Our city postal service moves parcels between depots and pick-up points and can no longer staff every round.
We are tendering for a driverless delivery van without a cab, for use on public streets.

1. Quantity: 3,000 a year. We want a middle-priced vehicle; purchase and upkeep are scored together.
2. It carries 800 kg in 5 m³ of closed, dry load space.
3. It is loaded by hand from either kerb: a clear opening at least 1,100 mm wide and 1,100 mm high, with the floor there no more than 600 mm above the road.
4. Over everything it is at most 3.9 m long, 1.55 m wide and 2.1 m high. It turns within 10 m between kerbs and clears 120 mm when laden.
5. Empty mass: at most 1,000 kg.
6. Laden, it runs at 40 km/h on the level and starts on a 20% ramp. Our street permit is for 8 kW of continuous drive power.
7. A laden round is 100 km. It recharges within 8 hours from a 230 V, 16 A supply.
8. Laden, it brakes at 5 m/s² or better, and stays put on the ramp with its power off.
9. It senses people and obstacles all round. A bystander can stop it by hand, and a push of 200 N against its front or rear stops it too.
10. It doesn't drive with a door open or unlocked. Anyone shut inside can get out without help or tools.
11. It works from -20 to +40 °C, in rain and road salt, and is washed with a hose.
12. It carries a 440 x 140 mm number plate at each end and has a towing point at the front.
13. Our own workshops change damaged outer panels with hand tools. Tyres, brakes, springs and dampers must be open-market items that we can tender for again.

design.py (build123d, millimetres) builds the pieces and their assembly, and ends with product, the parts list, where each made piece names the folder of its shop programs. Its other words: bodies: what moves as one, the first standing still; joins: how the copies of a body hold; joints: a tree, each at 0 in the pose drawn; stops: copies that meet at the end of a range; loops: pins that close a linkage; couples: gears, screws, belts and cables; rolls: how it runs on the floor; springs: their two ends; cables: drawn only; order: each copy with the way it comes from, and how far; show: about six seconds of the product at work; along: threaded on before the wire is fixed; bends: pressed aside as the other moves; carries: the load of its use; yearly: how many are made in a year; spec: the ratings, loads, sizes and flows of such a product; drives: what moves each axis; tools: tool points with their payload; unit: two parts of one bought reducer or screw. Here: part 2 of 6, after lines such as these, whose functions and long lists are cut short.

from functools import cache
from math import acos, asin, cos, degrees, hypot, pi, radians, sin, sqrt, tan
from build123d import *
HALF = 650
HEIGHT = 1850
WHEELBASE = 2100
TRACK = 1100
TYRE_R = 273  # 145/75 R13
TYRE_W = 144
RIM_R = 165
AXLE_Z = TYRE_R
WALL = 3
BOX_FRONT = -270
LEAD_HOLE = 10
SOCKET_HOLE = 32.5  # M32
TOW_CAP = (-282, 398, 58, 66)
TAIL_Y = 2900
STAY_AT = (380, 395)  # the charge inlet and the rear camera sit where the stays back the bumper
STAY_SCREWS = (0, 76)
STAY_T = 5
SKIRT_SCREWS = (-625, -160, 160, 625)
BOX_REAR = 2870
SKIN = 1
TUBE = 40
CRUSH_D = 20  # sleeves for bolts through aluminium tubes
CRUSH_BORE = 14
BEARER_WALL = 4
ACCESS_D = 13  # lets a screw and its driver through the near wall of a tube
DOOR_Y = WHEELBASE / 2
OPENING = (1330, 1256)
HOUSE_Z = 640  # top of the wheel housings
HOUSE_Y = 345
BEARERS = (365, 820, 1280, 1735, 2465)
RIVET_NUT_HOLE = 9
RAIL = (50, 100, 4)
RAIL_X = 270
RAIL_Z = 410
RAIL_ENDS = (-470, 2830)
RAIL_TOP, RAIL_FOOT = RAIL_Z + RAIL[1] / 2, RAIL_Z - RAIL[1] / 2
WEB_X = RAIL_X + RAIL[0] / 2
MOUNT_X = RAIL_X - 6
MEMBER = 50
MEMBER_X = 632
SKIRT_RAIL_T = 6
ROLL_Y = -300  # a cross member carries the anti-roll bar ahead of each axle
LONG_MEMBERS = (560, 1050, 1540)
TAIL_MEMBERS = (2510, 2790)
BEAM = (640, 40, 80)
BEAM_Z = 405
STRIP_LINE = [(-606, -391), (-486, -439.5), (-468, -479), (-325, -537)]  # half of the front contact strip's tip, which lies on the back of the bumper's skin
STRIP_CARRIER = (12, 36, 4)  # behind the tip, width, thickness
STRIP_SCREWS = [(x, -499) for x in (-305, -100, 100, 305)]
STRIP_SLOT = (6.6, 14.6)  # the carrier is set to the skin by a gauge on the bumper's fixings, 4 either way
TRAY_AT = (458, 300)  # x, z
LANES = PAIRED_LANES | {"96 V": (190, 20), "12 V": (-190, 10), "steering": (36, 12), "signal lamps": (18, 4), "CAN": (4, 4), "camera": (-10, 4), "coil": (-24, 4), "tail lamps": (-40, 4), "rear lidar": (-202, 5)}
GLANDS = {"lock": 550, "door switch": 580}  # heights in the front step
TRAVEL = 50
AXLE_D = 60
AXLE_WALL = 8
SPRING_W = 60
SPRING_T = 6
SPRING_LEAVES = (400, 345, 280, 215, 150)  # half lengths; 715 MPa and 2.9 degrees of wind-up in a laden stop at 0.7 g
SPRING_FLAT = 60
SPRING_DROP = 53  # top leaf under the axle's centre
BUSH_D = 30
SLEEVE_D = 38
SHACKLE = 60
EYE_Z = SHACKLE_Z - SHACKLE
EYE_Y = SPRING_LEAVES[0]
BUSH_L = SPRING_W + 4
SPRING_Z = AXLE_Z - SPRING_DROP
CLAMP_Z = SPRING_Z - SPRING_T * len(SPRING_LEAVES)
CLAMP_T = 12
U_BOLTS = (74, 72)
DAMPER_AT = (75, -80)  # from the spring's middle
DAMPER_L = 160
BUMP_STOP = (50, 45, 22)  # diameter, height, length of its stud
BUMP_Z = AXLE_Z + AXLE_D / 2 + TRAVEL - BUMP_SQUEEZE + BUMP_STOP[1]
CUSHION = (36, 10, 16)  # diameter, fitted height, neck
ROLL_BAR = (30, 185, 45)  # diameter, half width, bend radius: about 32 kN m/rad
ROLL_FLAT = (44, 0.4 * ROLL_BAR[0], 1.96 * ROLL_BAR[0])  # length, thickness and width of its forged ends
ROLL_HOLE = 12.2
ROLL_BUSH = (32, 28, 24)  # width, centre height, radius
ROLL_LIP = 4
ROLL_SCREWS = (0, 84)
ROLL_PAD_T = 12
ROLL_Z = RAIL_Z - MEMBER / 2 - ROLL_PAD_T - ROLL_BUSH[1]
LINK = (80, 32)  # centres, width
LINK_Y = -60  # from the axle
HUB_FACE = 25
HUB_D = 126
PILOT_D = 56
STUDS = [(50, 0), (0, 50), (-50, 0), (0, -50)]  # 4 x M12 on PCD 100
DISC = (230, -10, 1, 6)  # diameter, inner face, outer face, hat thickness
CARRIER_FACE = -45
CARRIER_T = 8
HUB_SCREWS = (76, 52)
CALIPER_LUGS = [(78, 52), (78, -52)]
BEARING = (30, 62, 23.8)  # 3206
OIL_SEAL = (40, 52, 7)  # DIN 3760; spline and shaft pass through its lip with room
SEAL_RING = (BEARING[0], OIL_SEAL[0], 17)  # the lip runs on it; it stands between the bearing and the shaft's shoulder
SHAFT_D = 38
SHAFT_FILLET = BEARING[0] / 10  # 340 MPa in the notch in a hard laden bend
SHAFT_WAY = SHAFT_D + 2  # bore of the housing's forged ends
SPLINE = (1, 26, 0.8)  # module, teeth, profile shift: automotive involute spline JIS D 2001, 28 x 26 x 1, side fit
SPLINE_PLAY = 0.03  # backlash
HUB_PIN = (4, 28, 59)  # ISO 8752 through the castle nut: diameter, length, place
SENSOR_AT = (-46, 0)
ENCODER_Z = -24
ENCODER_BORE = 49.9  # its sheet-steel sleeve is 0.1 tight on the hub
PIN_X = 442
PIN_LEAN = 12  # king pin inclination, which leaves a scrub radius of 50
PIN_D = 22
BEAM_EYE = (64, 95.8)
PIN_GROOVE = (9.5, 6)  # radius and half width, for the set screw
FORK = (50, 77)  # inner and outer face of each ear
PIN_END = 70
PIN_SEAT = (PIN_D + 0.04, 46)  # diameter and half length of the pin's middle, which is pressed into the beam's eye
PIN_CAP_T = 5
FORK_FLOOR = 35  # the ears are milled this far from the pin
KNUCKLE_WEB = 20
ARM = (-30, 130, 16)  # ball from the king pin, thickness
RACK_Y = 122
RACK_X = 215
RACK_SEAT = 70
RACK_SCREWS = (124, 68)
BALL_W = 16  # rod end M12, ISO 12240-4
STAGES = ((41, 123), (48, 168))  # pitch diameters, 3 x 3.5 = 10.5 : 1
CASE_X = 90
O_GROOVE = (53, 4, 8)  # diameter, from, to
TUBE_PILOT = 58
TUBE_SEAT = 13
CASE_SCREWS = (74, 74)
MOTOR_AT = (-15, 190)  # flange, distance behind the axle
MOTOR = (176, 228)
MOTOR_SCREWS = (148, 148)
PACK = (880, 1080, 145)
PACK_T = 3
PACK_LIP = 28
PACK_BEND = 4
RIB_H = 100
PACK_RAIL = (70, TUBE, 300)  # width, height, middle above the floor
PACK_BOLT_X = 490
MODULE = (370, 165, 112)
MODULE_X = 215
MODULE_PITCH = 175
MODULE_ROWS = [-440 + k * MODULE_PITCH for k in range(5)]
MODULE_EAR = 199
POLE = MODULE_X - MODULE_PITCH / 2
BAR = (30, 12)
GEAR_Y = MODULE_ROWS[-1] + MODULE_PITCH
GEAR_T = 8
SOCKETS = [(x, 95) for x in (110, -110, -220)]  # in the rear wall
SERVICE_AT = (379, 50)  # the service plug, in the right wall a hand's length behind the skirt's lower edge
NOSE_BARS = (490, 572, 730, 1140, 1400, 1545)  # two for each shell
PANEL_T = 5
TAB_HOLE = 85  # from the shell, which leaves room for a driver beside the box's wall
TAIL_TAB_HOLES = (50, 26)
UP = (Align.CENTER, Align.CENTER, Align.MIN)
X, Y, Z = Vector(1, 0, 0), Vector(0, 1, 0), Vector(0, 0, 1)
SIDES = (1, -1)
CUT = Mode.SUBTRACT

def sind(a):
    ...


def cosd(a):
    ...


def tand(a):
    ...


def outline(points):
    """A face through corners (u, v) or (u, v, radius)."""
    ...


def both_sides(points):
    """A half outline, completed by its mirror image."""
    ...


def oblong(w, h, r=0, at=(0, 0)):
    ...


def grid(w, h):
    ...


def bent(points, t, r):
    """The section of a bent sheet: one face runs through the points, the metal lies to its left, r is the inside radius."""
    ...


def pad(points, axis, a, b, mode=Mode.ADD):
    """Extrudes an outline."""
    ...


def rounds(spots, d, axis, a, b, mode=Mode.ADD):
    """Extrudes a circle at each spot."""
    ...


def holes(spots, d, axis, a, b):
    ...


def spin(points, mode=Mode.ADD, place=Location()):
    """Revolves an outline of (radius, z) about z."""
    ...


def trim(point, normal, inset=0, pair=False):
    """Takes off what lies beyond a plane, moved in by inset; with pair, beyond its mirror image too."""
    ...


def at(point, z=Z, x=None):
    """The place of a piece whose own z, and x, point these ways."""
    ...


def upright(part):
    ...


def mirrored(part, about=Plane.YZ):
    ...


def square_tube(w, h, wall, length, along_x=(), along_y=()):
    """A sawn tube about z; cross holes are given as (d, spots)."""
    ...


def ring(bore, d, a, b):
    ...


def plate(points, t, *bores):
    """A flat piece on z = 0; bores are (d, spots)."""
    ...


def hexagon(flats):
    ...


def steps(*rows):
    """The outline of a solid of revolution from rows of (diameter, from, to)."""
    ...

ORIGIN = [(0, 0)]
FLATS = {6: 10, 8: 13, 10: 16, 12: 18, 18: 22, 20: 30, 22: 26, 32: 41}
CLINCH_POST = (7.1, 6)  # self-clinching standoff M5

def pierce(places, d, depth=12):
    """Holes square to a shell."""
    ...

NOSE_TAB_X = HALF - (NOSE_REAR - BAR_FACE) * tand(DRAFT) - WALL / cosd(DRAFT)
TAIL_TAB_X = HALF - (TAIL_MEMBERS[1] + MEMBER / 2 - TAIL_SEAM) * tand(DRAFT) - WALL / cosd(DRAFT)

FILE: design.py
def tab_tube(size, wall, tab_x, reaches):
    """A cross tube with a shell's tab screwed to its +x wall at each end."""
    screws = [p for reach in reaches for p in grid(0, 2 * (tab_x - reach))]
    with BuildPart() as tube:
        add(square_tube(size, size, wall, 2 * MEMBER_X - 4, along_x=[(6.6, screws)]))
        holes(screws, ACCESS_D, "x", -size, 0)
    return tube.part


def make_tail_member():
    return tab_tube(MEMBER, 3, TAIL_TAB_X, TAIL_TAB_HOLES)


TOW_SOCKET = (32, 62, 28)  # diameter, length, thread; welded to both walls of the beam


def make_bumper_beam():
    """The front one has the strip's carrier under it."""
    with BuildPart() as beam:
        add(square_tube(BEAM[1], BEAM[2], 3, BEAM[0], along_x=[(TOW_SOCKET[0], [(TOW_CAP[1] - BEAM_Z, TOW_CAP[0])])]))
        holes([(y - RAIL_ENDS[0] + BEAM[1] / 2, x) for x, y in STRIP_SCREWS], RIVET_NUT_HOLE, "y", -BEAM[2], 0)
    return beam.part


def make_bumper_stay():
    """Caps an end of the rear beam and backs the bumper's skin."""
    face, high = TAIL_Y - WALL, STAY_SCREWS[1] + 20
    with BuildPart() as stay:
        pad(bent([(STAY_AT[0] + 30, face), (BEAM[0] / 2, face), (BEAM[0] / 2, RAIL_ENDS[1])], STAY_T, STAY_T), "z", -high / 2, high / 2)
        holes([(STAY_AT[0], 0)], SOCKET_HOLE, "y", face - STAY_T, face)
        holes([(STAY_AT[0], z) for _, z in grid(*STAY_SCREWS)], 6, "y", face - STAY_T, face)
    return stay.part


def carrier_outline():
    behind, wide, _ = STRIP_CARRIER
    edge = bent(both_sides(STRIP_LINE), behind, 0)[2 * len(STRIP_LINE):]
    return bent([p[:2] for p in edge[::-1]], wide, 6)


def make_strip_carrier():
    t = STRIP_CARRIER[2]
    with BuildPart() as carrier:
        pad([(x, y, r or 3) for x, y, r in carrier_outline()], "z", 0, t)
        for spot in STRIP_SCREWS:
            pad(oblong(*STRIP_SLOT, STRIP_SLOT[0] / 2, spot), "z", 0, t, CUT)
    return carrier.part


def make_tow_socket():
    d, length, thread = TOW_SOCKET
    with BuildPart() as socket:
        rounds(ORIGIN, d, "z", 0, length)
        spin(steps((14, 0, length - thread), (16, length - thread, length)), CUT)
    return socket.part


def channel(width, depth, t, r):
    """A U section, its back on v = 0 and its legs toward +v."""
    return bent([(-width / 2, depth), (-width / 2, 0), (width / 2, 0), (width / 2, depth)], t, r)


HANGER_T = 4
HANGER_GAP = BUSH_L + 1  # lets the spring's eye in after welding and coating; the bolt draws the cheeks onto its sleeve
HANGER_FREE = 40  # the webs end this far above the bolt, so that the cheeks can give
HANGER_LIP = (24, 15)  # length and flare of the lip that leads the eye in


def make_spring_hanger():
    """One of a pair of cheeks."""
    drop, cheek, (lip, flare) = RAIL_FOOT - EYE_Z, HANGER_GAP / 2 + HANGER_T, HANGER_LIP
    knee = drop + 24
    with BuildPart() as hanger:
        pad(bent([(1, 0), (cheek, 0), (cheek, knee), (cheek + lip * sind(flare), knee + lip * cosd(flare))], HANGER_T, HANGER_T), "y", -40, 40)
        pad(both_sides([(40, -1), (40, drop, 8), (22, drop + 18, 8), (22, knee + 2 * lip)]), "x", -50, 50, Mode.INTERSECT)
        holes([(0, drop)], 12.5, "x", -50, 50)
    return hanger.part


HANGER_WEB_Y = 28  # from the spring's eye


def make_hanger_web():
    """One ahead of the spring's eye and one behind it close a pair of cheeks to a box."""
    half, drop = HANGER_GAP / 2, RAIL_FOOT - EYE_Z - HANGER_T - HANGER_FREE
    return plate(both_sides([(half - 5, 0, 2), (half, -5, 2), (half, -drop, 2)]), HANGER_T)


def make_shackle_sleeve():
    return ring(BUSH_D, SLEEVE_D, -SPRING_W / 2, SPRING_W / 2)


def make_shackle_plate():
    return plate(oblong(SHACKLE + 38, 38, 19), HANGER_T, (12.5, grid(SHACKLE, 0)))


def make_damper_bracket():
    with BuildPart() as bracket:
        pad(channel(70, 80, HANGER_T, HANGER_T), "y", 0, 80)
        pad([(0, -1), (80, -1), (80, 28, 6), (16, 80, 6), (0, 80)], "x", -40, 40, Mode.INTERSECT)
        holes([(0, BRACKET_REACH)], CUSHION[2], "z", 0, HANGER_T)
    return bracket.part


BUMP_T = 5


def make_bump_bracket():
    """Stands out from the rail's web, and takes the bump stop's force past the damper."""
    high = BRACKET_TOP - BUMP_Z
    with BuildPart() as bracket:
        pad(channel(70, high, BUMP_T, 1.5 * BUMP_T), "y", 0, 80)
        pad([(0, -1), (80, -1), (80, 32, 6), (16, high, 6), (0, high)], "x", -40, 40, Mode.INTERSECT)
        holes([(0, BRACKET_REACH)], 11, "z", 0, BUMP_T)
    return bracket.part


BRACKET_TOP = RAIL_TOP - 12
BRACKET_REACH = RAIL_X + DAMPER_AT[0] - WEB_X
BOSS = (28, RAIL_Z - MEMBER / 2 - PACK_RAIL[2] - PACK_RAIL[1] / 2)


def make_pack_boss():
    with BuildPart() as boss:
        rounds(ORIGIN, BOSS[0], "z", 0, BOSS[1])
        spin([(0, 0), (6, 0), (6, 24), (5.1, 24), (5.1, 30), (0, 33)], CUT)
    return boss.part


BOX_PIN = [(0, -RAIL[2]), (6.4, -RAIL[2]), (6.4, 14), (3.5, 24), (0, 24)]


def make_box_pin():
    with BuildPart() as pin:
        spin(BOX_PIN)
    return pin.part


def make_skirt_rail():
    return plate(oblong(2 * SKIRT_SCREWS[-1] + 30, 40, 4), SKIRT_RAIL_T, (6, [(y, 0) for y in SKIRT_SCREWS]), (LEAD_HOLE, ORIGIN))


def make_skirt_stay():
    """Backs a skirt against a kick. Its outer edge is x = 0, the cross member's middle y = 0."""
    return plate([(-46, 20, 3), (-46, -26, 10), (-18, -172, 3), (0, -172, 3), (0, -36, 3), (-18, -24, 3), (-18, 20, 3)], 4, (ACCESS_D, [(1 - SKIRT_TAB_HOLES[1], 0)]))


def make_electrics_tray():
    with BuildPart() as tray:
        pad(channel(TAIL_MEMBERS[1] - TAIL_MEMBERS[0] - MEMBER, RAIL_Z + 10 - TRAY_AT[1], PANEL_T, PANEL_T), "x", -114, 114)
        holes(TRAY_HOLES, 5, "z", 0, PANEL_T)
    return tray.part


# Suspension


def make_spring_middle():
    """The length of the leaf pack that is clamped to the axle. The top leaf's upper face is z = 0."""
    with BuildPart() as pack:
        pad(oblong(SPRING_W, 2 * SPRING_FLAT), "z", CLAMP_Z - SPRING_Z, 0)
        rounds(ORIGIN, 14, "z", CLAMP_Z - SPRING_Z - 10, 8)  # centre bolt
    return pack.part


def make_spring_arm():
    """The length of the leaf pack that flexes, from the clamp to an eye."""
    flat, eye = SPRING_FLAT, EYE_Z - SPRING_Z
    rise = eye - BUSH_D / 2
    bow = ((EYE_Y - flat) ** 2 + rise**2) / (2 * rise)
    with BuildPart() as spring:
        for k, reach in enumerate(SPRING_LEAVES):
            r = bow + k * SPRING_T
            turn = asin((reach - flat) / r)
            knee, tip = (flat + r * tan(turn / 2), -k * SPRING_T), (reach + 2 * cos(turn), bow - r * cos(turn) + 2 * sin(turn))
            pad(bent([tip, knee, (0, knee[1])], SPRING_T, r), "x", -SPRING_W / 2, SPRING_W / 2)
        trim((0, flat, 0), -Y)
        rounds([(EYE_Y, eye)], BUSH_D + 2 * SPRING_T - 1, "x", -SPRING_W / 2, SPRING_W / 2)
        holes([(EYE_Y, eye)], BUSH_D, "x", -SPRING_W, SPRING_W)
    return spring.part


def make_spring_bush():
    with BuildPart() as bush:
        spin(steps((20, -BUSH_L / 2, -SPRING_W / 2), (BUSH_D, -SPRING_W / 2, SPRING_W / 2), (20, SPRING_W / 2, BUSH_L / 2)))
        holes(ORIGIN, 12.2, "z", -BUSH_L, BUSH_L)
    return bush.part


SEAT = (58, 35)  # length between the U-bolts' legs, height
SEAT_HOLE = 14.5  # takes the spring's centre bolt


def seat_forging():
    """A solid saddle, which bears the U-bolts' whole force."""
    with BuildPart() as forging:
        extrude(outline(oblong(SPRING_W, SEAT[0], 8)), SEAT[1], dir=Z, taper=FORGE_DRAFT)
        holes([(0, SPRING_DROP)], AXLE_D + 0.1, "x", -50, 50)
    return forging.part


def make_axle_seat():
    with BuildPart() as seat:
        add(seat_forging())
        holes(ORIGIN, SEAT_HOLE, "z", 0, SEAT[1])
    return seat.part


def make_clamp_plate():
    x, y = DAMPER_AT
    shape = [(-56, 55, 12), (-56, -55, 12), (40, -55, 8), (x - 22, y - 26, 16), (x + 26, y - 26, 20), (x + 26, y + 22, 20), (56, 55, 12)]
    with BuildPart() as clamp:
        pad(shape, "z", -CLAMP_T / 2, CLAMP_T / 2)
        for d, spots in ((13, grid(*U_BOLTS)), (15, ORIGIN), (CUSHION[2], [DAMPER_AT])):
            holes(spots, d, "z", -CLAMP_T, CLAMP_T)
    return clamp.part


U_LEG = AXLE_Z - CLAMP_Z + CLAMP_T + 19


def make_u_bolt():
    with BuildPart() as bolt:
        revolve(Pos(0, U_BOLTS[1] / 2) * Face(Wire.make_circle(6)), Axis.X, 180)
        rounds(grid(0, U_BOLTS[1]), 12, "z", 0, -U_LEG)
    return bolt.part


DAMPER_TOP = BRACKET_TOP - HANGER_T - CLAMP_Z
STEM = 17  # thread beyond the shoulder that limits the cushions' squeeze
CUP_T = 2.5
FOOT_SHOULDER = -CLAMP_T - CUSHION[1]
TOP_SHOULDER = DAMPER_TOP + HANGER_T + CUSHION[1]
COLLAR_Z = DAMPER_TOP - CUSHION[1] - CUP_T


def make_damper_tube():
    with BuildPart() as tube:
        spin(steps((10, FOOT_SHOULDER - STEM, FOOT_SHOULDER), (12, FOOT_SHOULDER, CUSHION[1]), (42, CUSHION[1], DAMPER_L)))
        spin(steps((32, 20, DAMPER_L - 12), (12.1, DAMPER_L - 12, DAMPER_L)), CUT)
    return tube.part


def make_damper_rod():
    piston = DAMPER_L - 12 - TRAVEL
    with BuildPart() as rod:
        spin(steps((31.9, piston - 16, piston), (12, piston, COLLAR_Z), (CUSHION[0] + 4, COLLAR_Z, COLLAR_Z + CUP_T), (12, COLLAR_Z + CUP_T, TOP_SHOULDER), (10, TOP_SHOULDER, TOP_SHOULDER + STEM)))
    return rod.part


def make_bump_stop():
    """Hangs by its stud over the axle."""
    d, high, stud = BUMP_STOP
    with BuildPart() as stop:
        spin([(0, -high), (0.4 * d, -high, 6), (d / 2, -3), (d / 2, 0), (5, 0), (5, stud), (0, stud)])
    return stop.part


def make_damper_cushion():
    """One on each face of the plate; the neck keeps the stem off the hole's edge as the axle rolls."""
    d, high, neck_d = CUSHION
    with BuildPart() as cushion:
        spin([(6, -HANGER_T / 2), (neck_d / 2, -HANGER_T / 2), (neck_d / 2, 0), (d / 2, 0, 3), (d / 2, high, 3), (6, high)])
    return cushion.part


ROLL_ARM = LINK_Y - ROLL_Y


def make_roll_bar():
    d, half, r = ROLL_BAR
    length, thick, wide = ROLL_FLAT
    flat = ROLL_ARM - length / 2
    with BuildPart() as bar:
        rounds(ORIGIN, d, "x", r - half, half - r)
        for s in SIDES:
            revolve(Plane.YZ.offset(s * (half - r)) * Face(Wire.make_circle(d / 2)), Axis((s * (half - r), r, 0), s * Z), 90)
            rounds([(s * half, 0)], d, "y", r, flat - 1.2 * d)
            loft([Plane.XZ.offset(1.2 * d - flat) * Pos(s * half, 0) * Face(Wire.make_circle(d / 2)), Plane.XZ.offset(-flat) * outline(oblong(thick, wide, at=(s * half, 0)))], ruled=True)
            pad(oblong(thick, wide, at=(s * half, 0)), "y", flat, flat + length)
        holes([(ROLL_ARM, 0)], ROLL_HOLE, "x", -half - d, half + d)
    return bar.part


def arch(r, foot):
    return [(-r, foot), (-r, -r, r), (r, -r, r), (r, foot)]


def make_roll_bush():
    wide, high, r = ROLL_BUSH
    with BuildPart() as bush:
        pad(arch(r, high), "x", -wide / 2, wide / 2)
        for s in SIDES:  # lips beside the strap
            pad(arch(r + HANGER_T, high), "x", s * wide / 2, s * (wide / 2 + ROLL_LIP))
        holes(ORIGIN, ROLL_BAR[0], "x", -wide, wide)
        pad(oblong(0.4, high, at=(0, high / 2)), "x", -wide, wide, CUT)  # opens to go over the bar
    return bush.part


def make_roll_strap():
    wide, high, r = ROLL_BUSH
    with BuildPart() as strap:
        pad(arch(r + HANGER_T, high), "x", -wide / 2, wide / 2)
        pad(oblong(wide, ROLL_SCREWS[1] + 28, 6), "z", high - HANGER_T, high)
        pad(arch(r, high), "x", -wide, wide, CUT)
        holes(grid(*ROLL_SCREWS), 11, "z", high - HANGER_T, high)
    return strap.part


def make_roll_pad():
    return plate(oblong(ROLL_BUSH[0] + 3 * ROLL_LIP, ROLL_SCREWS[1] + 32, 6), ROLL_PAD_T, (10, grid(*ROLL_SCREWS)))


def make_roll_link():
    """Its upper eye is the origin."""
    length, wide = LINK
    eyes = [(0, 0), (0, -length)]
    with BuildPart() as link:
        rounds(eyes, 34, "z", 3, wide - 3)
        rounds(eyes, 20, "z", 0, wide)
        rounds([(0, wide / 2)], 14, "y", -length, 0)
        holes(eyes, 12.1, "z", 0, wide)
    return link.part


def make_link_lug():
    """About the axle's centre, x to the rear."""
    eye = (LINK_Y, ROLL_Z - LINK[0] - AXLE_Z)
    return plate([(-8, 27), (eye[0] - 20, eye[1] + 18, 14), (eye[0] - 20, eye[1] - 19, 14), (-8, -27)], ROLL_FLAT[1], (AXLE_D + 0.1, ORIGIN), (12.5, [eye]))


# Wheels and brakes: z points outward along the axle, x forward

WHEEL_FACE = HUB_FACE + DISC[3]
NAVE_T = 5
STUD_L = 28
CAP_R = 80
PLATE_FACE = CARRIER_FACE + CARRIER_T


def make_tyre():
    w, bead = TYRE_W / 2, 54
    grooves = [p for z in (-34, 0, 34) for p in ((TYRE_R, z - 3), (TYRE_R - 7, z - 3), (TYRE_R - 7, z + 3), (TYRE_R, z + 3))]
    wall = [(RIM_R, bead), (RIM_R + 18, bead), (222, w + 3, 60), (TYRE_R, w - 7, 20)]
    lining = [(TYRE_R - 14, w - 17, 14), (222, w - 6, 50), (RIM_R + 18, bead - 11), (RIM_R, bead - 11)]
    with BuildPart() as tyre:
        spin([*((r, -z, *rest) for r, z, *rest in lining + wall), *grooves, *wall[::-1], *lining[::-1]])
        with Locations((0, 0, w - 12), (0, 0, 12 - w)):
            with PolarLocations(TYRE_R, 36, start_angle=5):
                Box(14, 5, 34, mode=CUT)
    return tyre.part


def make_wheel():
    well, face = RIM_R - 13, WHEEL_FACE
    bed = [(RIM_R + 17, 54), (RIM_R, 54), (RIM_R, 36), (well, 27), (well, -2), (RIM_R, -20), (RIM_R, -54), (RIM_R + 17, -54)]
    back = [(RIM_R + 17, -59), (RIM_R - 3, -57, 4), (RIM_R - 3, -21), (well - 3, -3), (well - 3, 29), (RIM_R - 3, 38), (RIM_R - 3, 57, 4), (RIM_R + 17, 59)]
    nave = [(PILOT_D / 2 + 0.1, face), (CAP_R + 4, face, 5), (CAP_R + 4, 47), (102, 47, 10), (well - 2, 21), (well - 2, 26), (103, 51, 14), (CAP_R, 51, 3), (CAP_R, 43), (CAP_R + 1, 42), (CAP_R + 1, face + NAVE_T), (PILOT_D / 2 + 0.1, face + NAVE_T)]
    with BuildPart() as wheel:
        spin(bed + back)
        spin(nave)
        holes(STUDS, 13, "z", 0, 60)
        holes([(128 * cosd(22.5 * k), 128 * sind(22.5 * k)) for k in range(16)], 27, "z", 10, 60)
    return wheel.part


def make_hub_cap():
    foot = WHEEL_FACE + NAVE_T
    with BuildPart() as cap:
        spin([(CAP_R - 0.4, foot), (CAP_R + 0.7, 40), (CAP_R + 0.7, 42.3), (CAP_R, 43), (CAP_R, 63, 10), (30, 68, 60), (0, 68), (0, 66), (30, 66, 58), (CAP_R - 2, 61, 8), (CAP_R - 2, foot)])
        with Locations((0, 0, foot)):
            with PolarLocations(CAP_R, 12):  # slits between the claws
                Box(10, 3, 15, align=UP, mode=CUT)
    return cap.part


def make_wheel_stud():
    with BuildPart() as stud:
        spin(steps((18, -14, -10), (12.55, -10, -1), (12, -1, STUD_L)))  # the knurl, 12.9 over its crests, is drawn plain
    return stud.part


def make_brake_disc():
    d, inner, outer, hat = DISC
    r = HUB_D / 2 + 3
    with BuildPart() as disc:
        spin([(PILOT_D / 2 + 0.1, HUB_FACE), (r, HUB_FACE), (r, inner), (d / 2, inner), (d / 2, outer), (r + 5, outer), (r + 5, HUB_FACE + hat), (PILOT_D / 2 + 0.1, HUB_FACE + hat)])
        holes(STUDS, 13, "z", 0, 60)
    return disc.part


PISTON_AT = (102, 0, -56)
PISTONS = (42, 30)  # two thirds of the braking are at the front

def floating_caliper(piston):
    with BuildPart() as caliper:
        pad([(78, -40, 6), (128, -44, 10), (140, 0, 100), (128, 44, 10), (78, 40, 6)], "z", -28, 16)
        holes(ORIGIN, DISC[0] + 6, "z", DISC[1] - 0.3, DISC[2] + 0.3)
        pad(oblong(24, 128, 11, (CALIPER_LUGS[0][0], 0)), "z", PLATE_FACE, PLATE_FACE + 18)
        rounds([PISTON_AT[:2]], piston + 6, "z", PISTON_AT[2], -28)
        holes(CALIPER_LUGS, 10, "z", PLATE_FACE, PLATE_FACE + 18)
    return caliper.part


def make_front_caliper():
    return floating_caliper(PISTONS[0])


def make_rear_caliper():
    with BuildPart() as caliper:
        add(floating_caliper(PISTONS[1]))
        pad(oblong(48, 76, 20, PISTON_AT[:2]), "z", PISTON_AT[2] - 50, PISTON_AT[2])  # parking brake's gear motor
    return caliper.part


def make_caliper_plate():
    half = [(-60, 40, 14), (30, 42, 20), (64, 68, 14), (94, 68, 15), (94, 30, 8), (74, 22, 8)]
    return plate([*half, *((x, -y, r) for x, y, r in half[::-1])], CARRIER_T, (PILOT_D + 0.4, ORIGIN), (11, [*grid(*HUB_SCREWS), *CALIPER_LUGS, SENSOR_AT]))


def hub_races(play):
    return [(0, -52), *((r + play, z) for r, z in ((20, -52), (20, -40), (25, -33), (25, -27), (20, -20), (20, -16), (25, -9), (25, -3), (20, 4), (20, 15))), (0, 15)]


def make_hub_housing():
    with BuildPart() as housing:
        spin(steps((PILOT_D - 0.05, -52, PLATE_FACE), (72, PLATE_FACE, 7)))
        pad(oblong(HUB_SCREWS[0] + 24, HUB_SCREWS[1] + 24, 12), "z", PLATE_FACE, PLATE_FACE + 12)
        holes(grid(*HUB_SCREWS), 10, "z", PLATE_FACE, PLATE_FACE + 12)
        spin(hub_races(0.04), CUT)
    return housing.part


def make_hub_spindle():
    with BuildPart() as spindle:
        spin(hub_races(0))
        spin(steps((HUB_D, HUB_FACE - 10, HUB_FACE), (PILOT_D, HUB_FACE, HUB_FACE + 12)))
        rounds(STUDS, 12, "z", HUB_FACE, HUB_FACE + STUD_L)
    return spindle.part


# Front axle and steering

KNUCKLE_FACE = TRACK / 2 + CARRIER_FACE - PIN_X
KNUCKLE_BACK = KNUCKLE_FACE - KNUCKLE_WEB
BEAM_END = PIN_X - 18
COPE_D = BEAM_EYE[0]
PIN_PLAY = 0.05
PIN_BUSH_D = PIN_D + 3
PIN_SEATS = [Pos(s * PIN_X, 0, 0) * Rot(0, -s * PIN_LEAN, 0) for s in SIDES]


def make_front_beam():
    with BuildPart() as beam:
        rounds(ORIGIN, AXLE_D, "x", -BEAM_END, BEAM_END)
        holes(ORIGIN, AXLE_D - 12, "x", -BEAM_END, BEAM_END)
        pierce(PIN_SEATS, COPE_D, 2 * AXLE_D)
    return beam.part


def chamfered(bore, d, a, b, c=1):
    """The outline of a bush or pin with both ends chamfered."""
    r, inner = d / 2, bore / 2
    mouth = [(inner + c, b), (inner, b - c), (inner, a + c), (inner + c, a)] if bore else [(0, b), (0, a)]
    return [(r - c, a), (r, a + c), (r, b - c), (r - c, b), *mouth]


def make_beam_eye():
    d, h = BEAM_EYE
    with BuildPart() as eye:
        spin(chamfered(PIN_D, d, -h / 2, h / 2))
        holes(ORIGIN, 10, "y", -d, 0)
    return eye.part


NECK_SLOPE = 30


def neck(r, a, b):
    """The outline of a turned relief with sloping walls."""
    return [(r + 4, a - 4 * tand(NECK_SLOPE)), (r, a, 2), (r, b, 2), (r + 4, b + 4 * tand(NECK_SLOPE))]


PIN_R = (PIN_D - PIN_PLAY) / 2
PIN_HALF = [(PIN_R - 1, PIN_END), (PIN_R, PIN_END - 1), (PIN_R, PIN_SEAT[1] + 1), (PIN_SEAT[0] / 2, PIN_SEAT[1])]


def make_king_pin():
    """Its journals pass the eye freely and its middle is tight; the bushes go in after it, and caps shut them in."""
    r, half = PIN_GROOVE
    with BuildPart() as pin:
        spin([(0, PIN_END), *PIN_HALF, *((u, -z) for u, z in PIN_HALF[::-1]), (0, -PIN_END)])
        spin(neck(r, -half, half), CUT)
    return pin.part


def make_king_pin_cap():
    with BuildPart() as cap:
        spin(chamfered(0, PIN_BUSH_D + 0.25, -PIN_CAP_T, 0, 0.4))
        holes(ORIGIN, PIN_D, "z", -PIN_CAP_T, -1.5)
    return cap.part


FORGE_STOCK = 1.5
ARM_PLANE = Plane(Rot(0, PIN_LEAN, 0))  # the wheel's axes, seen from the leaning king pin
HUB_PLANE = Plane((0, 0, 0), x_dir=Y, z_dir=ARM_PLANE.x_dir)
ARM_OUTLINE = [(KNUCKLE_BACK + 9, 44), (KNUCKLE_FACE + 17, 44), (KNUCKLE_FACE + 17, 62), (ARM[0] + 6, ARM[1] + 17, 16), (ARM[0] - 17, ARM[1] + 17, 16), (ARM[0] - 17, ARM[1] - 10, 16), (KNUCKLE_BACK + 9, 49)]


FORGE_DRAFT = 5
ARM_SEAT = ARM[0] + 20  # the arm is milled flat up to here
ARM_LOBE = [(42, 44), (30, 100)]  # the web runs on under the arm's root: half height and y of its corners
ARM_FILLET = 8  # round the arm's root


def knuckle_forging(stock=0):
    """The left one, about the king pin: x outward, y to the rear."""
    lean = lambda way, a=FORGE_DRAFT: way * cosd(a) - X * sind(a)
    face, rise, mouth = HUB_PLANE.z_dir * (KNUCKLE_FACE + stock), -ARM[0] * sind(PIN_LEAN), FORK[0] - FORGE_STOCK
    roots = [Axis((-26, 0, s * mouth), X - Z * s * tand(3.5)).intersect(HUB_PLANE.offset(KNUCKLE_BACK)) for s in SIDES]
    heel, tip = (Vector(p[:2]) for p in ARM_OUTLINE[2:4])
    on_back = lambda e: abs(HUB_PLANE.to_local_coords(e.center()).Z - KNUCKLE_BACK) < 0.01
    near_arm = lambda e, high: e.center().Y > ARM_LOBE[0][1] and abs(e.center().Z - rise) < high
    with BuildPart() as arm:
        pad(ARM_OUTLINE, "z", -2 * ARM[2], 2 * ARM[2])
        for s in SIDES:
            trim((ARM[0], 0, rise + s * (ARM[2] / 2 + 5.5)), lean(s * Z, 3.5))
        trim(face, HUB_PLANE.z_dir)
    with BuildPart() as lobe:
        extrude(Plane.YZ.offset(heel.X) * outline([(y, rise + z) for z, y in both_sides(ARM_LOBE)]), heel.X, dir=-X, taper=FORGE_DRAFT)
        trim(face, HUB_PLANE.z_dir)
        trim(HUB_PLANE.z_dir * KNUCKLE_BACK, -HUB_PLANE.z_dir)
        trim(heel, (tip - heel).cross(Z))
    with BuildPart() as forging:
        pad(oblong(130, 240), HUB_PLANE, KNUCKLE_BACK, 2 * KNUCKLE_FACE)
        pad([(x, y, *r) for y, x, *r in both_sides([(44, KNUCKLE_FACE), (19, -25, 22)])], "z", -90, 90)
        trim(face, HUB_PLANE.z_dir)
        pad([(-26, mouth), *((p.X, p.Z, 3) for p in roots), (-26, -mouth)], "y", -60, 60, CUT)
        for s in SIDES:
            trim((0, 0, s * (FORK[1] + 1)), lean(s * Z))
            trim((KNUCKLE_BACK, s * 50, 0), lean(s * Y))
        fillet([e for e in forging.edges() if abs(e.tangent_at(0.5).X) > 0.98 and abs(e.center().Y) > 45], 8)
        for s in SIDES:
            fillet([e for e in upright(forging) if on_back(e) and s * e.center().Z > FORK[0]], 2.5)
        add(lobe.part)
        fillet([e for e in forging.edges() if near_arm(e, FORK[0]) and abs(e.tangent_at(0.5).X) > 0.98], ARM_FILLET)
        add(arm.part)
        fillet([e for e in forging.edges() if on_back(e) and near_arm(e, KNUCKLE_WEB)], ARM_FILLET)
    return forging.part


def make_knuckle():
    with BuildPart() as knuckle:
        add(knuckle_forging())
        pad(oblong(2 * FORK_FLOOR, 90), "z", -FORK[0], FORK[0], CUT)
        pad(oblong(2 * FORK_FLOOR, 120), "z", -FORK[0], -FORK[0] / 2, CUT)
        for s in SIDES:
            pad(oblong(60, 100, at=(ARM_SEAT - 30, ARM[1])), ARM_PLANE, s * ARM[2] / 2, s * 2 * ARM[2], CUT)
        holes(ORIGIN, PILOT_D, HUB_PLANE, KNUCKLE_BACK - 1, KNUCKLE_FACE + 1)
        holes(grid(*HUB_SCREWS), 11, HUB_PLANE, KNUCKLE_BACK - 1, KNUCKLE_FACE + 1)
        holes(ORIGIN, PIN_BUSH_D, "z", -90, 90)
        holes([ARM[:2]], 12.2, ARM_PLANE, -ARM[2], ARM[2])
    return knuckle.part


def make_right_knuckle():
    return mirrored(make_knuckle())


RACK_T = 6


def make_rack_bracket():
    with BuildPart() as bracket:
        pad(channel(200, RACK_SEAT - 6, RACK_T, 10), "y", -50, 50)
        pad(both_sides([(50, -1), (50, 30), (38, RACK_SEAT - 6, 3)]), "x", -110, 110, Mode.INTERSECT)
        holes([(0, RACK_SEAT)], AXLE_D + 0.2, "x", -110, 110)
        holes(grid(*RACK_SCREWS), 11, "z", 0, RACK_T)
    return bracket.part


def make_steering_gear():
    """About the rack's middle."""
    seat = RACK_SEAT - RACK_Y
    with BuildPart() as gear:
        rounds(ORIGIN, 44, "x", -90, 90)
        for s in SIDES:  # bellows
            spin([(0, 90), *((21 - 5 * (k % 2), 90 + 5 * k) for k in range(8)), (0, 125)], place=at((0, 0, 0), s * X))
        pad(oblong(RACK_SCREWS[0] + 26, RACK_SCREWS[1] + 26, 10), "y", seat, seat + 12)
        pad(oblong(90, 36, 4), "y", seat, 0)
        rounds([(0, 26)], 46, "z", -30, 70)  # pinion and angle sensor
        rounds([(0, 26)], 88, "z", 24, 58)  # worm wheel
        rounds([(-12, 41)], 36, "y", 26, 84)  # worm
        rounds([(-12, 41)], 72, "y", 84, 190)  # motor
        pad(oblong(76, 76, 12, (-12, 41)), "y", 190, 222)  # controller
        holes(ORIGIN, 24.1, "x", -130, 130)
        holes(grid(*RACK_SCREWS), 11, "y", seat, seat + 12)
    return gear.part


def make_steering_rack():
    with BuildPart() as rack:
        rounds(ORIGIN, 24, "x", -RACK_X - 14, RACK_X + 14)
        for s in SIDES:
            pad(oblong(40, 30, at=(s * RACK_X, 0)), "z", ARM[2] / 2, 20, CUT)
        holes(grid(2 * RACK_X, 0), 12, "z", -20, 20)
    return rack.part


ROD_END = (32, 12, 22.23, 54, 33)  # eye, eye width, ball, reach, thread length


def make_rod_end():
    eye, wide, ball, reach, thread = ROD_END
    with BuildPart() as body:
        rounds(ORIGIN, eye, "y", -wide / 2, wide / 2)
        spin([(0, -reach), (4.8, -reach), (6, 1.75 - reach), (6, thread - reach), (5.9, -13), (0, -13)])
        Sphere(ball / 2 + 0.03, mode=CUT)
    return body.part


def make_rod_end_ball():
    with BuildPart() as ball:
        Sphere(ROD_END[2] / 2)
        Box(30, 30, BALL_W, mode=Mode.INTERSECT)
        holes(ORIGIN, 12.02, "z", -BALL_W, BALL_W)
    return ball.part


TIE_START = 34
TIE_L = hypot(PIN_X + ARM[0] - RACK_X, ARM[1] - RACK_Y) - 2 * TIE_START


def make_tie_rod():
    """A turnbuckle that sets the toe: right-hand thread at the rack, left-hand at the wheel."""
    with BuildPart() as rod:
        pad(hexagon(19), "z", 0, TIE_L)
        for end in (Location(), at((0, 0, TIE_L), -Z)):
            spin([(0, 0), (6, 0), (6, 28), (5.1, 28), (5.1, 34), (0, 37)], CUT, end)
    return rod.part


# Rear axle and drive


def spline(play=0):
    """The involute outline of the half shafts' splines, or with play of their sockets."""
    m, teeth, shift = SPLINE
    pitch = m * teeth / 2
    involute = lambda r: tan(a := acos(pitch * cosd(20) / r)) - a
    radii = [pitch, pitch + 0.45 * m, SPLINE_D / 2]
    radii = [*radii, pitch + m] if play else [pitch + (shift - 1.25) * m, *radii]  # the hob cuts the shaft's roots deeper than the standard asks
    flank = [(r, (pi / 2 + 2 * shift * tand(20)) / teeth + involute(pitch) - involute(r) + play / 2 / pitch) for r in radii]
    tooth = [(r, -a) for r, a in flank] + flank[::-1]
    return [(r * cos(a + 2 * pi * k / teeth), r * sin(a + 2 * pi * k / teeth)) for k in range(teeth) for r, a in tooth]


SPLINE_D = SPLINE[0] * (SPLINE[1] + 1.8)
BEARING_BACK = CARRIER_FACE - BEARING[2]
SEAL_BACK = BEARING_BACK - 10
RING_BACK = BEARING_BACK - SEAL_RING[2]
TUBE_END = -110  # keeps the weld's heat away from the bearing's seat
FLANGE_NECK = 54  # from the reducer's face to the butt weld
TUBE_START = CASE_X + FLANGE_NECK - TRACK / 2
SHAFT_START = 25 - TRACK / 2
HUB_END = HUB_FACE + 12
SPLINES = ((SHAFT_START, SHAFT_START + 44), (-14, HUB_END - 2))
SHAFT_END = HUB_END + 28
NECK_R = 12.4
NECKS = [(SPLINES[0][1] - 1.5, SPLINES[0][1] + 13), (SPLINES[1][0] - 13, SPLINES[1][0] + 1.5)]  # the hob runs out here
SHAFT_INNER = [(SPLINE_D / 2 - 1, SHAFT_START), (SPLINE_D / 2, SHAFT_START + 1), (SPLINE_D / 2, SHAFT_START + 62), (SHAFT_D / 2, SHAFT_START + 74)]
SHAFT_OUTER = [(SHAFT_D / 2, RING_BACK), (15.005, RING_BACK, SHAFT_FILLET), (15.005, CARRIER_FACE - 0.5), (14.98, CARRIER_FACE), (14.98, -31),
               (SPLINE_D / 2, -29), (SPLINE_D / 2, SPLINES[1][1] - 1), (SPLINE_D / 2 - 1, SPLINES[1][1]), (10, SPLINES[1][1]), (10, SHAFT_END - 1.2), (8.8, SHAFT_END)]


def make_half_shaft():
    with BuildPart() as gaps:
        for a, b in SPLINES:
            rounds(ORIGIN, 40, "z", a, b)
            pad(spline(), "z", a, b, CUT)
        for a, b in NECKS:
            spin(neck(NECK_R, a, b))
    with BuildPart() as shaft:
        spin([(0, SHAFT_START), *SHAFT_INNER, *SHAFT_OUTER, (0, SHAFT_END)])
        add(gaps.part, mode=CUT)
        holes([(0, HUB_PIN[2])], HUB_PIN[0], "y", -SPLINE_D, SPLINE_D)
    return shaft.part


def seal_ring_outline(stock=0):
    """Its outside and its bore, from the end whose wide chamfer clears the shaft's fillet."""
    bore, r, length = SEAL_RING[0] / 2 - stock, SEAL_RING[1] / 2 + stock, SEAL_RING[2]
    return [(r - stock - 0.6, 0), (r, (0.6 + stock) / 0.3), (r, length)], [(bore + stock + SHAFT_FILLET, 0), (bore, SHAFT_FILLET + 0.5 + stock), (bore, length)]


def make_seal_ring():
    outside, inside = seal_ring_outline()
    with BuildPart() as part:
        spin(outside + inside[::-1])
    return part.part


def make_hub_nut():
    with BuildPart() as nut:
        pad(hexagon(FLATS[20]), "z", 0, 16)
        rounds(ORIGIN, 28, "z", 16, 22)
        holes(ORIGIN, 20, "z", 0, 22)
        with Locations((0, 0, 16)):
            with PolarLocations(12, 6, start_angle=30):
                Box(8, 4.5, 6, align=UP, mode=CUT)
    return nut.part


def make_encoder_ring():
    with BuildPart() as encoder:
        spin([(ENCODER_BORE / 2, 0), (51, 0), (51, 2), (26, 2), (26, 10), (ENCODER_BORE / 2, 10)])
    return encoder.part


SENSOR_L = ENCODER_Z - 1 - (CARRIER_FACE - 12)


def make_speed_sensor():
    with BuildPart() as sensor:
        spin(steps((8, -SENSOR_L, -12), (10, -12, 14)))
        pad(hexagon(13), "z", 0, 6)
    return sensor.part


HUB_BACK = [(19.5, CARRIER_FACE), (20, CARRIER_FACE + 0.5), (20, -34), (25, -29), (25, HUB_FACE - 15), (30, HUB_FACE - 10), (HUB_D / 2 - 1, HUB_FACE - 10), (HUB_D / 2, HUB_FACE - 9)]
HUB_FRONT = [(HUB_D / 2, HUB_FACE - 1), (HUB_D / 2 - 1, HUB_FACE), (PILOT_D / 2, HUB_FACE), (PILOT_D / 2, HUB_END - 1), (PILOT_D / 2 - 1, HUB_END)]
HUB_PILOT = 25  # for the broach
HUB_BORE = [(HUB_PILOT / 2, -12), (15, -12), (15, CARRIER_FACE + 0.5), (15.5, CARRIER_FACE)]


def make_rear_hub():
    with BuildPart() as hub:
        spin([*HUB_BACK, *HUB_FRONT, (HUB_PILOT / 2, HUB_END), *HUB_BORE])
        pad(spline(SPLINE_PLAY), "z", -13, HUB_END, CUT)
        holes(STUDS, 12.5, "z", 0, HUB_FACE)
    return hub.part


SPIGOT_R = AXLE_D / 2 - AXLE_WALL - 0.1
END_OUTSIDE = [(SPIGOT_R - 1, TUBE_END - 12), (SPIGOT_R, TUBE_END - 11), (SPIGOT_R, TUBE_END), (36, TUBE_END), (37, TUBE_END + 1), (37, CARRIER_FACE - 12), (57, CARRIER_FACE - 12), (58, CARRIER_FACE - 11), (58, CARRIER_FACE - 1), (57, CARRIER_FACE)]
END_INSIDE = [(BEARING[1] / 2 + 0.5, CARRIER_FACE), (BEARING[1] / 2, CARRIER_FACE - 0.5), (BEARING[1] / 2, BEARING_BACK), (OIL_SEAL[1] / 2 + 0.5, BEARING_BACK), (OIL_SEAL[1] / 2, BEARING_BACK - 1), (OIL_SEAL[1] / 2, SEAL_BACK), (22, SEAL_BACK), (22, RING_BACK - 2), (SHAFT_WAY / 2, RING_BACK - 5), (SHAFT_WAY / 2, TUBE_END - 12)]


def make_axle_end():
    with BuildPart() as end:
        spin(END_OUTSIDE + END_INSIDE)
        holes([*grid(*HUB_SCREWS), SENSOR_AT], 10, "z", CARRIER_FACE - 12, CARRIER_FACE)
    return end.part


FLANGE_T = 14
FLANGE_R = 66
WELD_BEVEL = [(AXLE_D / 2 - AXLE_WALL + 1, 0), (AXLE_D / 2, 4)]  # half of a 60 degree V, welded through onto the spigot behind it
FLANGE_FACE = [(TUBE_PILOT / 2 - 1, -TUBE_SEAT), (TUBE_PILOT / 2 - 0.02, 1.5 - TUBE_SEAT), (TUBE_PILOT / 2 - 0.02, 0), (FLANGE_R, 0)]
FLANGE_HUB = [(SPIGOT_R - 0.5, FLANGE_NECK + 8), (SPIGOT_R, FLANGE_NECK + 7), (SPIGOT_R, FLANGE_NECK), *((r, FLANGE_NECK - z) for r, z in WELD_BEVEL), (AXLE_D / 2, FLANGE_NECK - 12), (AXLE_D / 2 + 5, FLANGE_T, 6), (FLANGE_R - 1, FLANGE_T), (FLANGE_R, FLANGE_T - 1)]


def make_axle_tube():
    """Its inner end is bevelled for the butt weld to the flange's neck."""
    bore, length = AXLE_D / 2 - AXLE_WALL, TUBE_END - TUBE_START
    with BuildPart() as tube:
        spin([(bore, 0.5), (bore + 0.5, 0), *WELD_BEVEL, (AXLE_D / 2, length), (bore, length)])
    return tube.part


def make_axle_flange():
    """Its tapered neck takes the weld away from the plate: 82 MPa laden, and a range of 49 on the road, in a butt weld of class 71.
    The spigot centres the housing in the reducer and carries the O-ring."""
    d, a, b = O_GROOVE
    with BuildPart() as flange:
        spin([(SHAFT_WAY / 2, -TUBE_SEAT), *FLANGE_FACE, *FLANGE_HUB[::-1], (SHAFT_WAY / 2, FLANGE_HUB[0][1])])
        spin([(d / 2, a), (AXLE_D, a), (AXLE_D, b), (d / 2, b)], CUT, Pos(0, 0, -TUBE_SEAT))
        holes(grid(*CASE_SCREWS), 13, "z", 0, FLANGE_T)
    return flange.part


BALL_TRACK = (BEARING[0] + BEARING[1]) / 4
BALL_ROWS = [(0, 0, s * 5.5) for s in SIDES]


def make_bearing_outer():
    with BuildPart() as outer:
        spin(chamfered(BEARING[1] - 10, BEARING[1], -BEARING[2] / 2, BEARING[2] / 2, 0.6))
        with Locations(*BALL_ROWS):
            Torus(BALL_TRACK, 4.8, mode=CUT)
    return outer.part


def make_bearing_inner():
    with BuildPart() as inner:
        spin(chamfered(BEARING[0], BEARING[0] + 10, -BEARING[2] / 2, BEARING[2] / 2, 0.6))
        with Locations(*BALL_ROWS):
            with PolarLocations(BALL_TRACK, 9, start_angle=20):
                Sphere(4.75)
    return inner.part


# The reducer's wheels are drawn at their pitch diameters, less the backlash
SIDE_GEAR = [(0, 20), (23, 20), (35, 30), (35, 40), (21, 40), (21, 65), (0, 65)]
LAY_Y = sum(STAGES[1]) / 2
LAY_PLACE = at((0, LAY_Y, 0), X, Y)
MOTOR_PLACE = at((*MOTOR_AT, 0), X, Y)
MOTOR_PILOT = 110


def make_reducer_case():
    """About the middle of the rear axle."""
    (face, back), floor = MOTOR_AT, CASE_X - TUBE_SEAT - 1
    with BuildPart() as case:
        spin([(0, -CASE_X), (40, -CASE_X), (40, -76), (94, -72, 8), (94, -8, 8), (66, 6, 10), (62, 48, 16), (40, 62), (40, CASE_X), (0, CASE_X)], place=at((0, 0, 0), X))
        pad([(0, -90), (back + 66, -62, 58), (back + 66, 62, 58), (0, 90)], "x", -74, face - 4)
        pad(oblong(MOTOR_SCREWS[0] + 28, MOTOR_SCREWS[1] + 28, 16, (back, 0)), "x", face - 18, face)
        for s in SIDES:
            pad(oblong(CASE_SCREWS[0] + 36, CASE_SCREWS[1] + 36, 18), "x", s * (CASE_X - 22), s * CASE_X)
            holes(grid(*CASE_SCREWS), 12, "x", s * (CASE_X - 22), s * CASE_X)
            spin([*steps((42, 60, floor), (TUBE_PILOT, floor, CASE_X - 2))[:-1], (TUBE_PILOT / 2 + 1, CASE_X), (0, CASE_X)], CUT, at((0, 0, 0), s * X))
        spin(steps((56.08, -72.04, -67), (STAGES[1][1] + 6, -67, -22), (100, -22, 48), (56.08, 48, 72.04)), CUT, at((0, 0, 0), X))
        spin(steps((25.08, -72.04, -67), (STAGES[0][1] + 4, -67, -25), (25.08, -25, -20.96)), CUT, LAY_PLACE)
        spin(steps((32.08, -56.04, -44), (STAGES[0][0] + 8, -44, -10), (38.08, -10, -5.96), (32, -5.96, -4), (MOTOR_PILOT + 0.1, -4, 0)), CUT, MOTOR_PLACE)
        holes([(back + u, v) for u, v in grid(*MOTOR_SCREWS)], 10, "x", face - 22, face)
        rounds([(-45, 0)], 16, "z", 90, 106)  # breather
        pad([(x - 45, y) for x, y in hexagon(19)], "z", -101, -90)  # drain plug
    return case.part


def make_differential():
    with BuildPart() as cage:
        spin(steps((56, -72, -66), (STAGES[1][1] - 0.4, -66, -46), (88, -46, 46), (56, 46, 72)))
        spin(steps((38, -72, -65.04), (42.08, -65.04, -40.04), (76, -40.04, 40.04), (42.08, 40.04, 65.04), (38, 65.04, 72)), CUT)
        for s in SIDES:  # cross pin, spacer and planet wheels
            spin([(0, 0), (19.96, 0), (19.96, 23.4), (28, 33), (8, 40), (0, 40)], place=at((0, 0, 0), s * X))
    return cage.part


def make_lay_gear():
    with BuildPart() as gear:
        spin(steps((25, -72, -66), (STAGES[1][0] - 0.4, -66, -44), (STAGES[0][1] - 0.4, -44, -26), (25, -26, -21)))
    return gear.part


def make_side_gear():
    with BuildPart() as gear:
        spin(SIDE_GEAR)
        pad(spline(SPLINE_PLAY), "z", 20, 65, CUT)
    return gear.part


def keyed_shaft(play, mode):
    rounds(ORIGIN, 24 + play, "z", -40 - 20 * play, 0, mode)
    pad(oblong(10, 8 + play, at=(10 + play, 0)), "z", -40 - 20 * play, -5, mode)  # key 8 x 7, DIN 6885


def make_input_gear():
    with BuildPart() as gear:
        spin(steps((32, -56, -30), (STAGES[0][0] - 0.4, -30, -11), (38, -11, -6)))
        keyed_shaft(0.04, CUT)
    return gear.part


def rotor_outline(play):
    return steps((30 + play, -3, 34 - play), (100 + 20 * play, 34 - play, 184 + play), (30 + play, 184 + play, 214 + play))


def make_motor_stator():
    d, length = MOTOR
    with BuildPart() as stator:
        spin(steps((MOTOR_PILOT, -3, 0), (d - 16, 0, length - 22), (90, length - 22, length)))
        pad(oblong(MOTOR_SCREWS[0] + 28, MOTOR_SCREWS[1] + 28, 16), "z", 0, 12)
        with Locations((0, 0, 24)):
            with PolarLocations(d / 2 - 5, 20):
                Box(10, 5, length - 60, align=UP)
        pad(oblong(80, 80, 8, (0, 140)), "y", 70, 112)  # terminal box
        holes(grid(*MOTOR_SCREWS), 11, "z", 0, 12)
        spin(rotor_outline(0.06), CUT)
    return stator.part


def make_motor_rotor():
    with BuildPart() as rotor:
        spin(rotor_outline(0))
        keyed_shaft(0, Mode.ADD)
    return rotor.part


# Traction battery: about the middle of the tray's underside

LID_SCREWS = [*((s * (PACK[0] / 2 + 17), y) for s in SIDES for y in range(-510, 511, 170)), *((x, s * (PACK[1] / 2 + 17)) for s in SIDES for x in range(-400, 401, 160))]
LID = oblong(PACK[0] + 2 * PACK_LIP, PACK[1] + 2 * PACK_LIP, 30)
GASKET_T = 4.5
LID_Z = PACK[2] - PACK_T + CLINCH_POST[1]  # the lid seats on its posts, and squeezes the gasket by a third
LID_T = 3
BUSBAR_T = 3
BAR_XS = [s * (MODULE_X + e * MODULE_EAR) for s in SIDES for e in SIDES]


def make_battery_tray():
    w, d, h = PACK[0] / 2, PACK[1] / 2, PACK[2]
    t = PACK_T
    with BuildPart() as tray:
        for axis, out, along in (("y", w, d), ("x", d, w)):
            pad(bent(both_sides([(-out - PACK_LIP, h - t), (-out, h - t), (-out, 0)]), t, PACK_BEND), axis, t + PACK_BEND - along, along - t - PACK_BEND)
            for s in SIDES:  # the walls run on into the corners; the welds that shut the corners and their reliefs are not drawn
                pad(oblong(t, h - 22, at=(s * (out - t / 2), h / 2)), axis, t + 0.3 - along, along - t - 0.3)
        holes(LID_SCREWS, CLINCH_POST[0], "z", h - t, h)
        holes(SOCKETS, SOCKET_HOLE, "y", d - t, d)
        holes([SERVICE_AT], SOCKET_HOLE, "x", -w, t - w)
    return tray.part


def make_tray_corner():
    """Carries the gasket round a corner, where the tray's lips don't meet."""
    end = -PACK_T - PACK_BEND
    return plate([(end, end, 1.5), (PACK_LIP, end, 1.5), (PACK_LIP, PACK_LIP, 30), (end, PACK_LIP, 1.5)], PACK_T)


def make_tray_rib():
    """Between two rows of modules, from wall to wall; it bridges the module bars."""
    inner, outer, over, wall = BAR_XS[1] + BAR[0] / 2 + 3, BAR_XS[0] - BAR[0] / 2 - 3, PACK_T + BAR[1] + 1, PACK[0] / 2 - PACK_T - 0.1
    return plate(both_sides([(inner, over, 2), (inner, PACK_T, 2), (outer, PACK_T, 2), (outer, over, 2), (wall, over, 2), (wall, RIB_H, 2)]), PACK_T)


def sleeved_tube(width, length, spots, side):
    """Bolts pass along y; their sleeves go in through the wall on that side, and prop the other."""
    with BuildPart() as tube:
        add(square_tube(width, TUBE, BEARER_WALL, length, along_y=[(CRUSH_BORE, spots)]))
        holes(spots, CRUSH_D + 0.25, "y", 0, side * TUBE)
    return tube.part


def make_pack_rail():
    return sleeved_tube(PACK_RAIL[0], PACK[1] - 30, [(PACK_BOLT_X - (PACK[0] + PACK_RAIL[0]) / 2, y - DOOR_Y) for y in LONG_MEMBERS], 1)


BAR_ENDS = (MODULE_ROWS[0] - 80, GEAR_Y + 80)


def make_module_bar():
    with BuildPart() as bar:
        pad(oblong(*BAR), "y", *BAR_ENDS)
        holes([(0, y) for y in (*MODULE_ROWS, GEAR_Y)], 6, "z", -BAR[1], BAR[1])
    return bar.part


def make_cell_module():
    w, d, h = MODULE
    with BuildPart() as module:
        pad(oblong(w, d, 6), "z", 0, h - 4)
        pad(oblong(2 * MODULE_EAR + 22, d - 20, 6), "z", 0, GEAR_T)
        for y in (-d / 6, d / 6):  # three cells side by side
            pad(oblong(w - 160, 3, at=(0, y)), "z", h - 7, h, CUT)
        rounds(grid(2 * POLE, 0), 24, "z", h - 4, h)
        holes(grid(2 * POLE, 0), 6, "z", h - 12, h)
        holes(grid(2 * MODULE_EAR, 0), 6.6, "z", 0, GEAR_T)
    return module.part


def make_busbar():
    return plate(oblong(MODULE_PITCH + 24, 24, 5), BUSBAR_T, (6.6, grid(MODULE_PITCH, 0)))


def make_cable_lug():
    with BuildPart() as lug:
        pad(oblong(34, 18, 4, (7, 0)), "z", 0, BUSBAR_T)
        rounds([(0, 7)], 13, "x", 16, 40)
        holes(ORIGIN, 6.6, "z", 0, BUSBAR_T)
    return lug.part


def make_switchgear_plate():
    return plate(oblong(2 * BAR_XS[0] + 26, 150, 8), GEAR_T, (6.6, [(x, 0) for x in BAR_XS]), (5, unit_holes("pack")))


def make_lid_gasket():
    with BuildPart() as gasket:
        pad(LID, "z", 0, GASKET_T)
        pad(oblong(PACK[0] + 8, PACK[1] + 8, 6), "z", 0, GASKET_T, CUT)
        holes(LID_SCREWS, 8, "z", 0, GASKET_T)
    return gasket.part


def make_battery_lid():
    return plate(LID, LID_T, (6, LID_SCREWS))


def make_lid_insulator():
    return plate(oblong(PACK[0] - 10, PACK[1] - 10, 10), SKIN)


def make_pack_vent():
    with BuildPart() as vent:
        spin(steps((32, -16, 0), (46, 0, 5), (40, 5, 14)))
    return vent.part


def make_charge_inlet():
    with BuildPart() as inlet:
        spin(steps((32, -16, 0), (56, 0, 4), (50, 4, 16)))
    return inlet.part


def make_pack_socket():
    with BuildPart() as socket:
        spin(steps((32, -16, 0), (46, 0, 5), (38, 5, 40), (26, 40, 52)))
    return socket.part


# Cargo box: a welded aluminium frame, its bays filled with lined foam, and bonded skins

FRAME_X = HALF - SKIN
POST_X = FRAME_X - TUBE / 2
INNER_X = FRAME_X - TUBE
FRAME_FRONT, FRAME_REAR, FRAME_TOP = BOX_FRONT + SKIN, BOX_REAR - SKIN, HEIGHT - SKIN
INNER_FRONT, INNER_REAR, CEILING = FRAME_FRONT + TUBE, FRAME_REAR - TUBE, FRAME_TOP - TUBE
DECK = RAIL_TOP + TUBE
JAMBS = (DOOR_Y - OPENING[0] / 2, DOOR_Y + OPENING[0] / 2)
HOUSE = (WHEELBASE - HOUSE_Y, WHEELBASE + HOUSE_Y)
HEAD_HOLE = 11  # clears a rivet nut's head
BRACKET_SCREWS = [(18, 14), (18, -14)]
MOUNTS = [(s * MOUNT_X, y) for y in BEARERS[::2] for s in SIDES]
FRONT_MID = (HOUSE_Z + CEILING) / 2
TIE_Z = CEILING + TUBE / 2
# The nose's shells are unscrewed from inside the locked box, by long screws through its front wall
SERVICE_HOLES = [(s * (NOSE_TAB_X - TAB_HOLE), z - FRONT_MID) for z in NOSE_BARS[2:] for s in SIDES]
GUIDE_SLEEVE = (7, 10, 98)  # leads a screw to its nut and brings its head to the wall's face
ROOF = (FRAME_FRONT, BOX_REAR)
REAR_LIDAR_SCREWS = (136, 0)
GLAND_SPOTS = [(s * LANES[name][0], z) for s in SIDES for name, z in GLANDS.items()]
STEP_T = 3


def box_tube(length, **bores):
    return square_tube(TUBE, TUBE, 2, length, **bores)


def make_roof_rail():
    return box_tube(FRAME_REAR - FRAME_FRONT)


def make_box_bow():
    return box_tube(2 * INNER_X)


def make_front_bow():
    """The heads of the nose's posts are screwed to it."""
    with BuildPart() as bow:
        add(make_box_bow())
        holes(grid(0, 2 * MOUNT_X), RIVET_NUT_HOLE, "x", -TUBE, 0)
    return bow.part
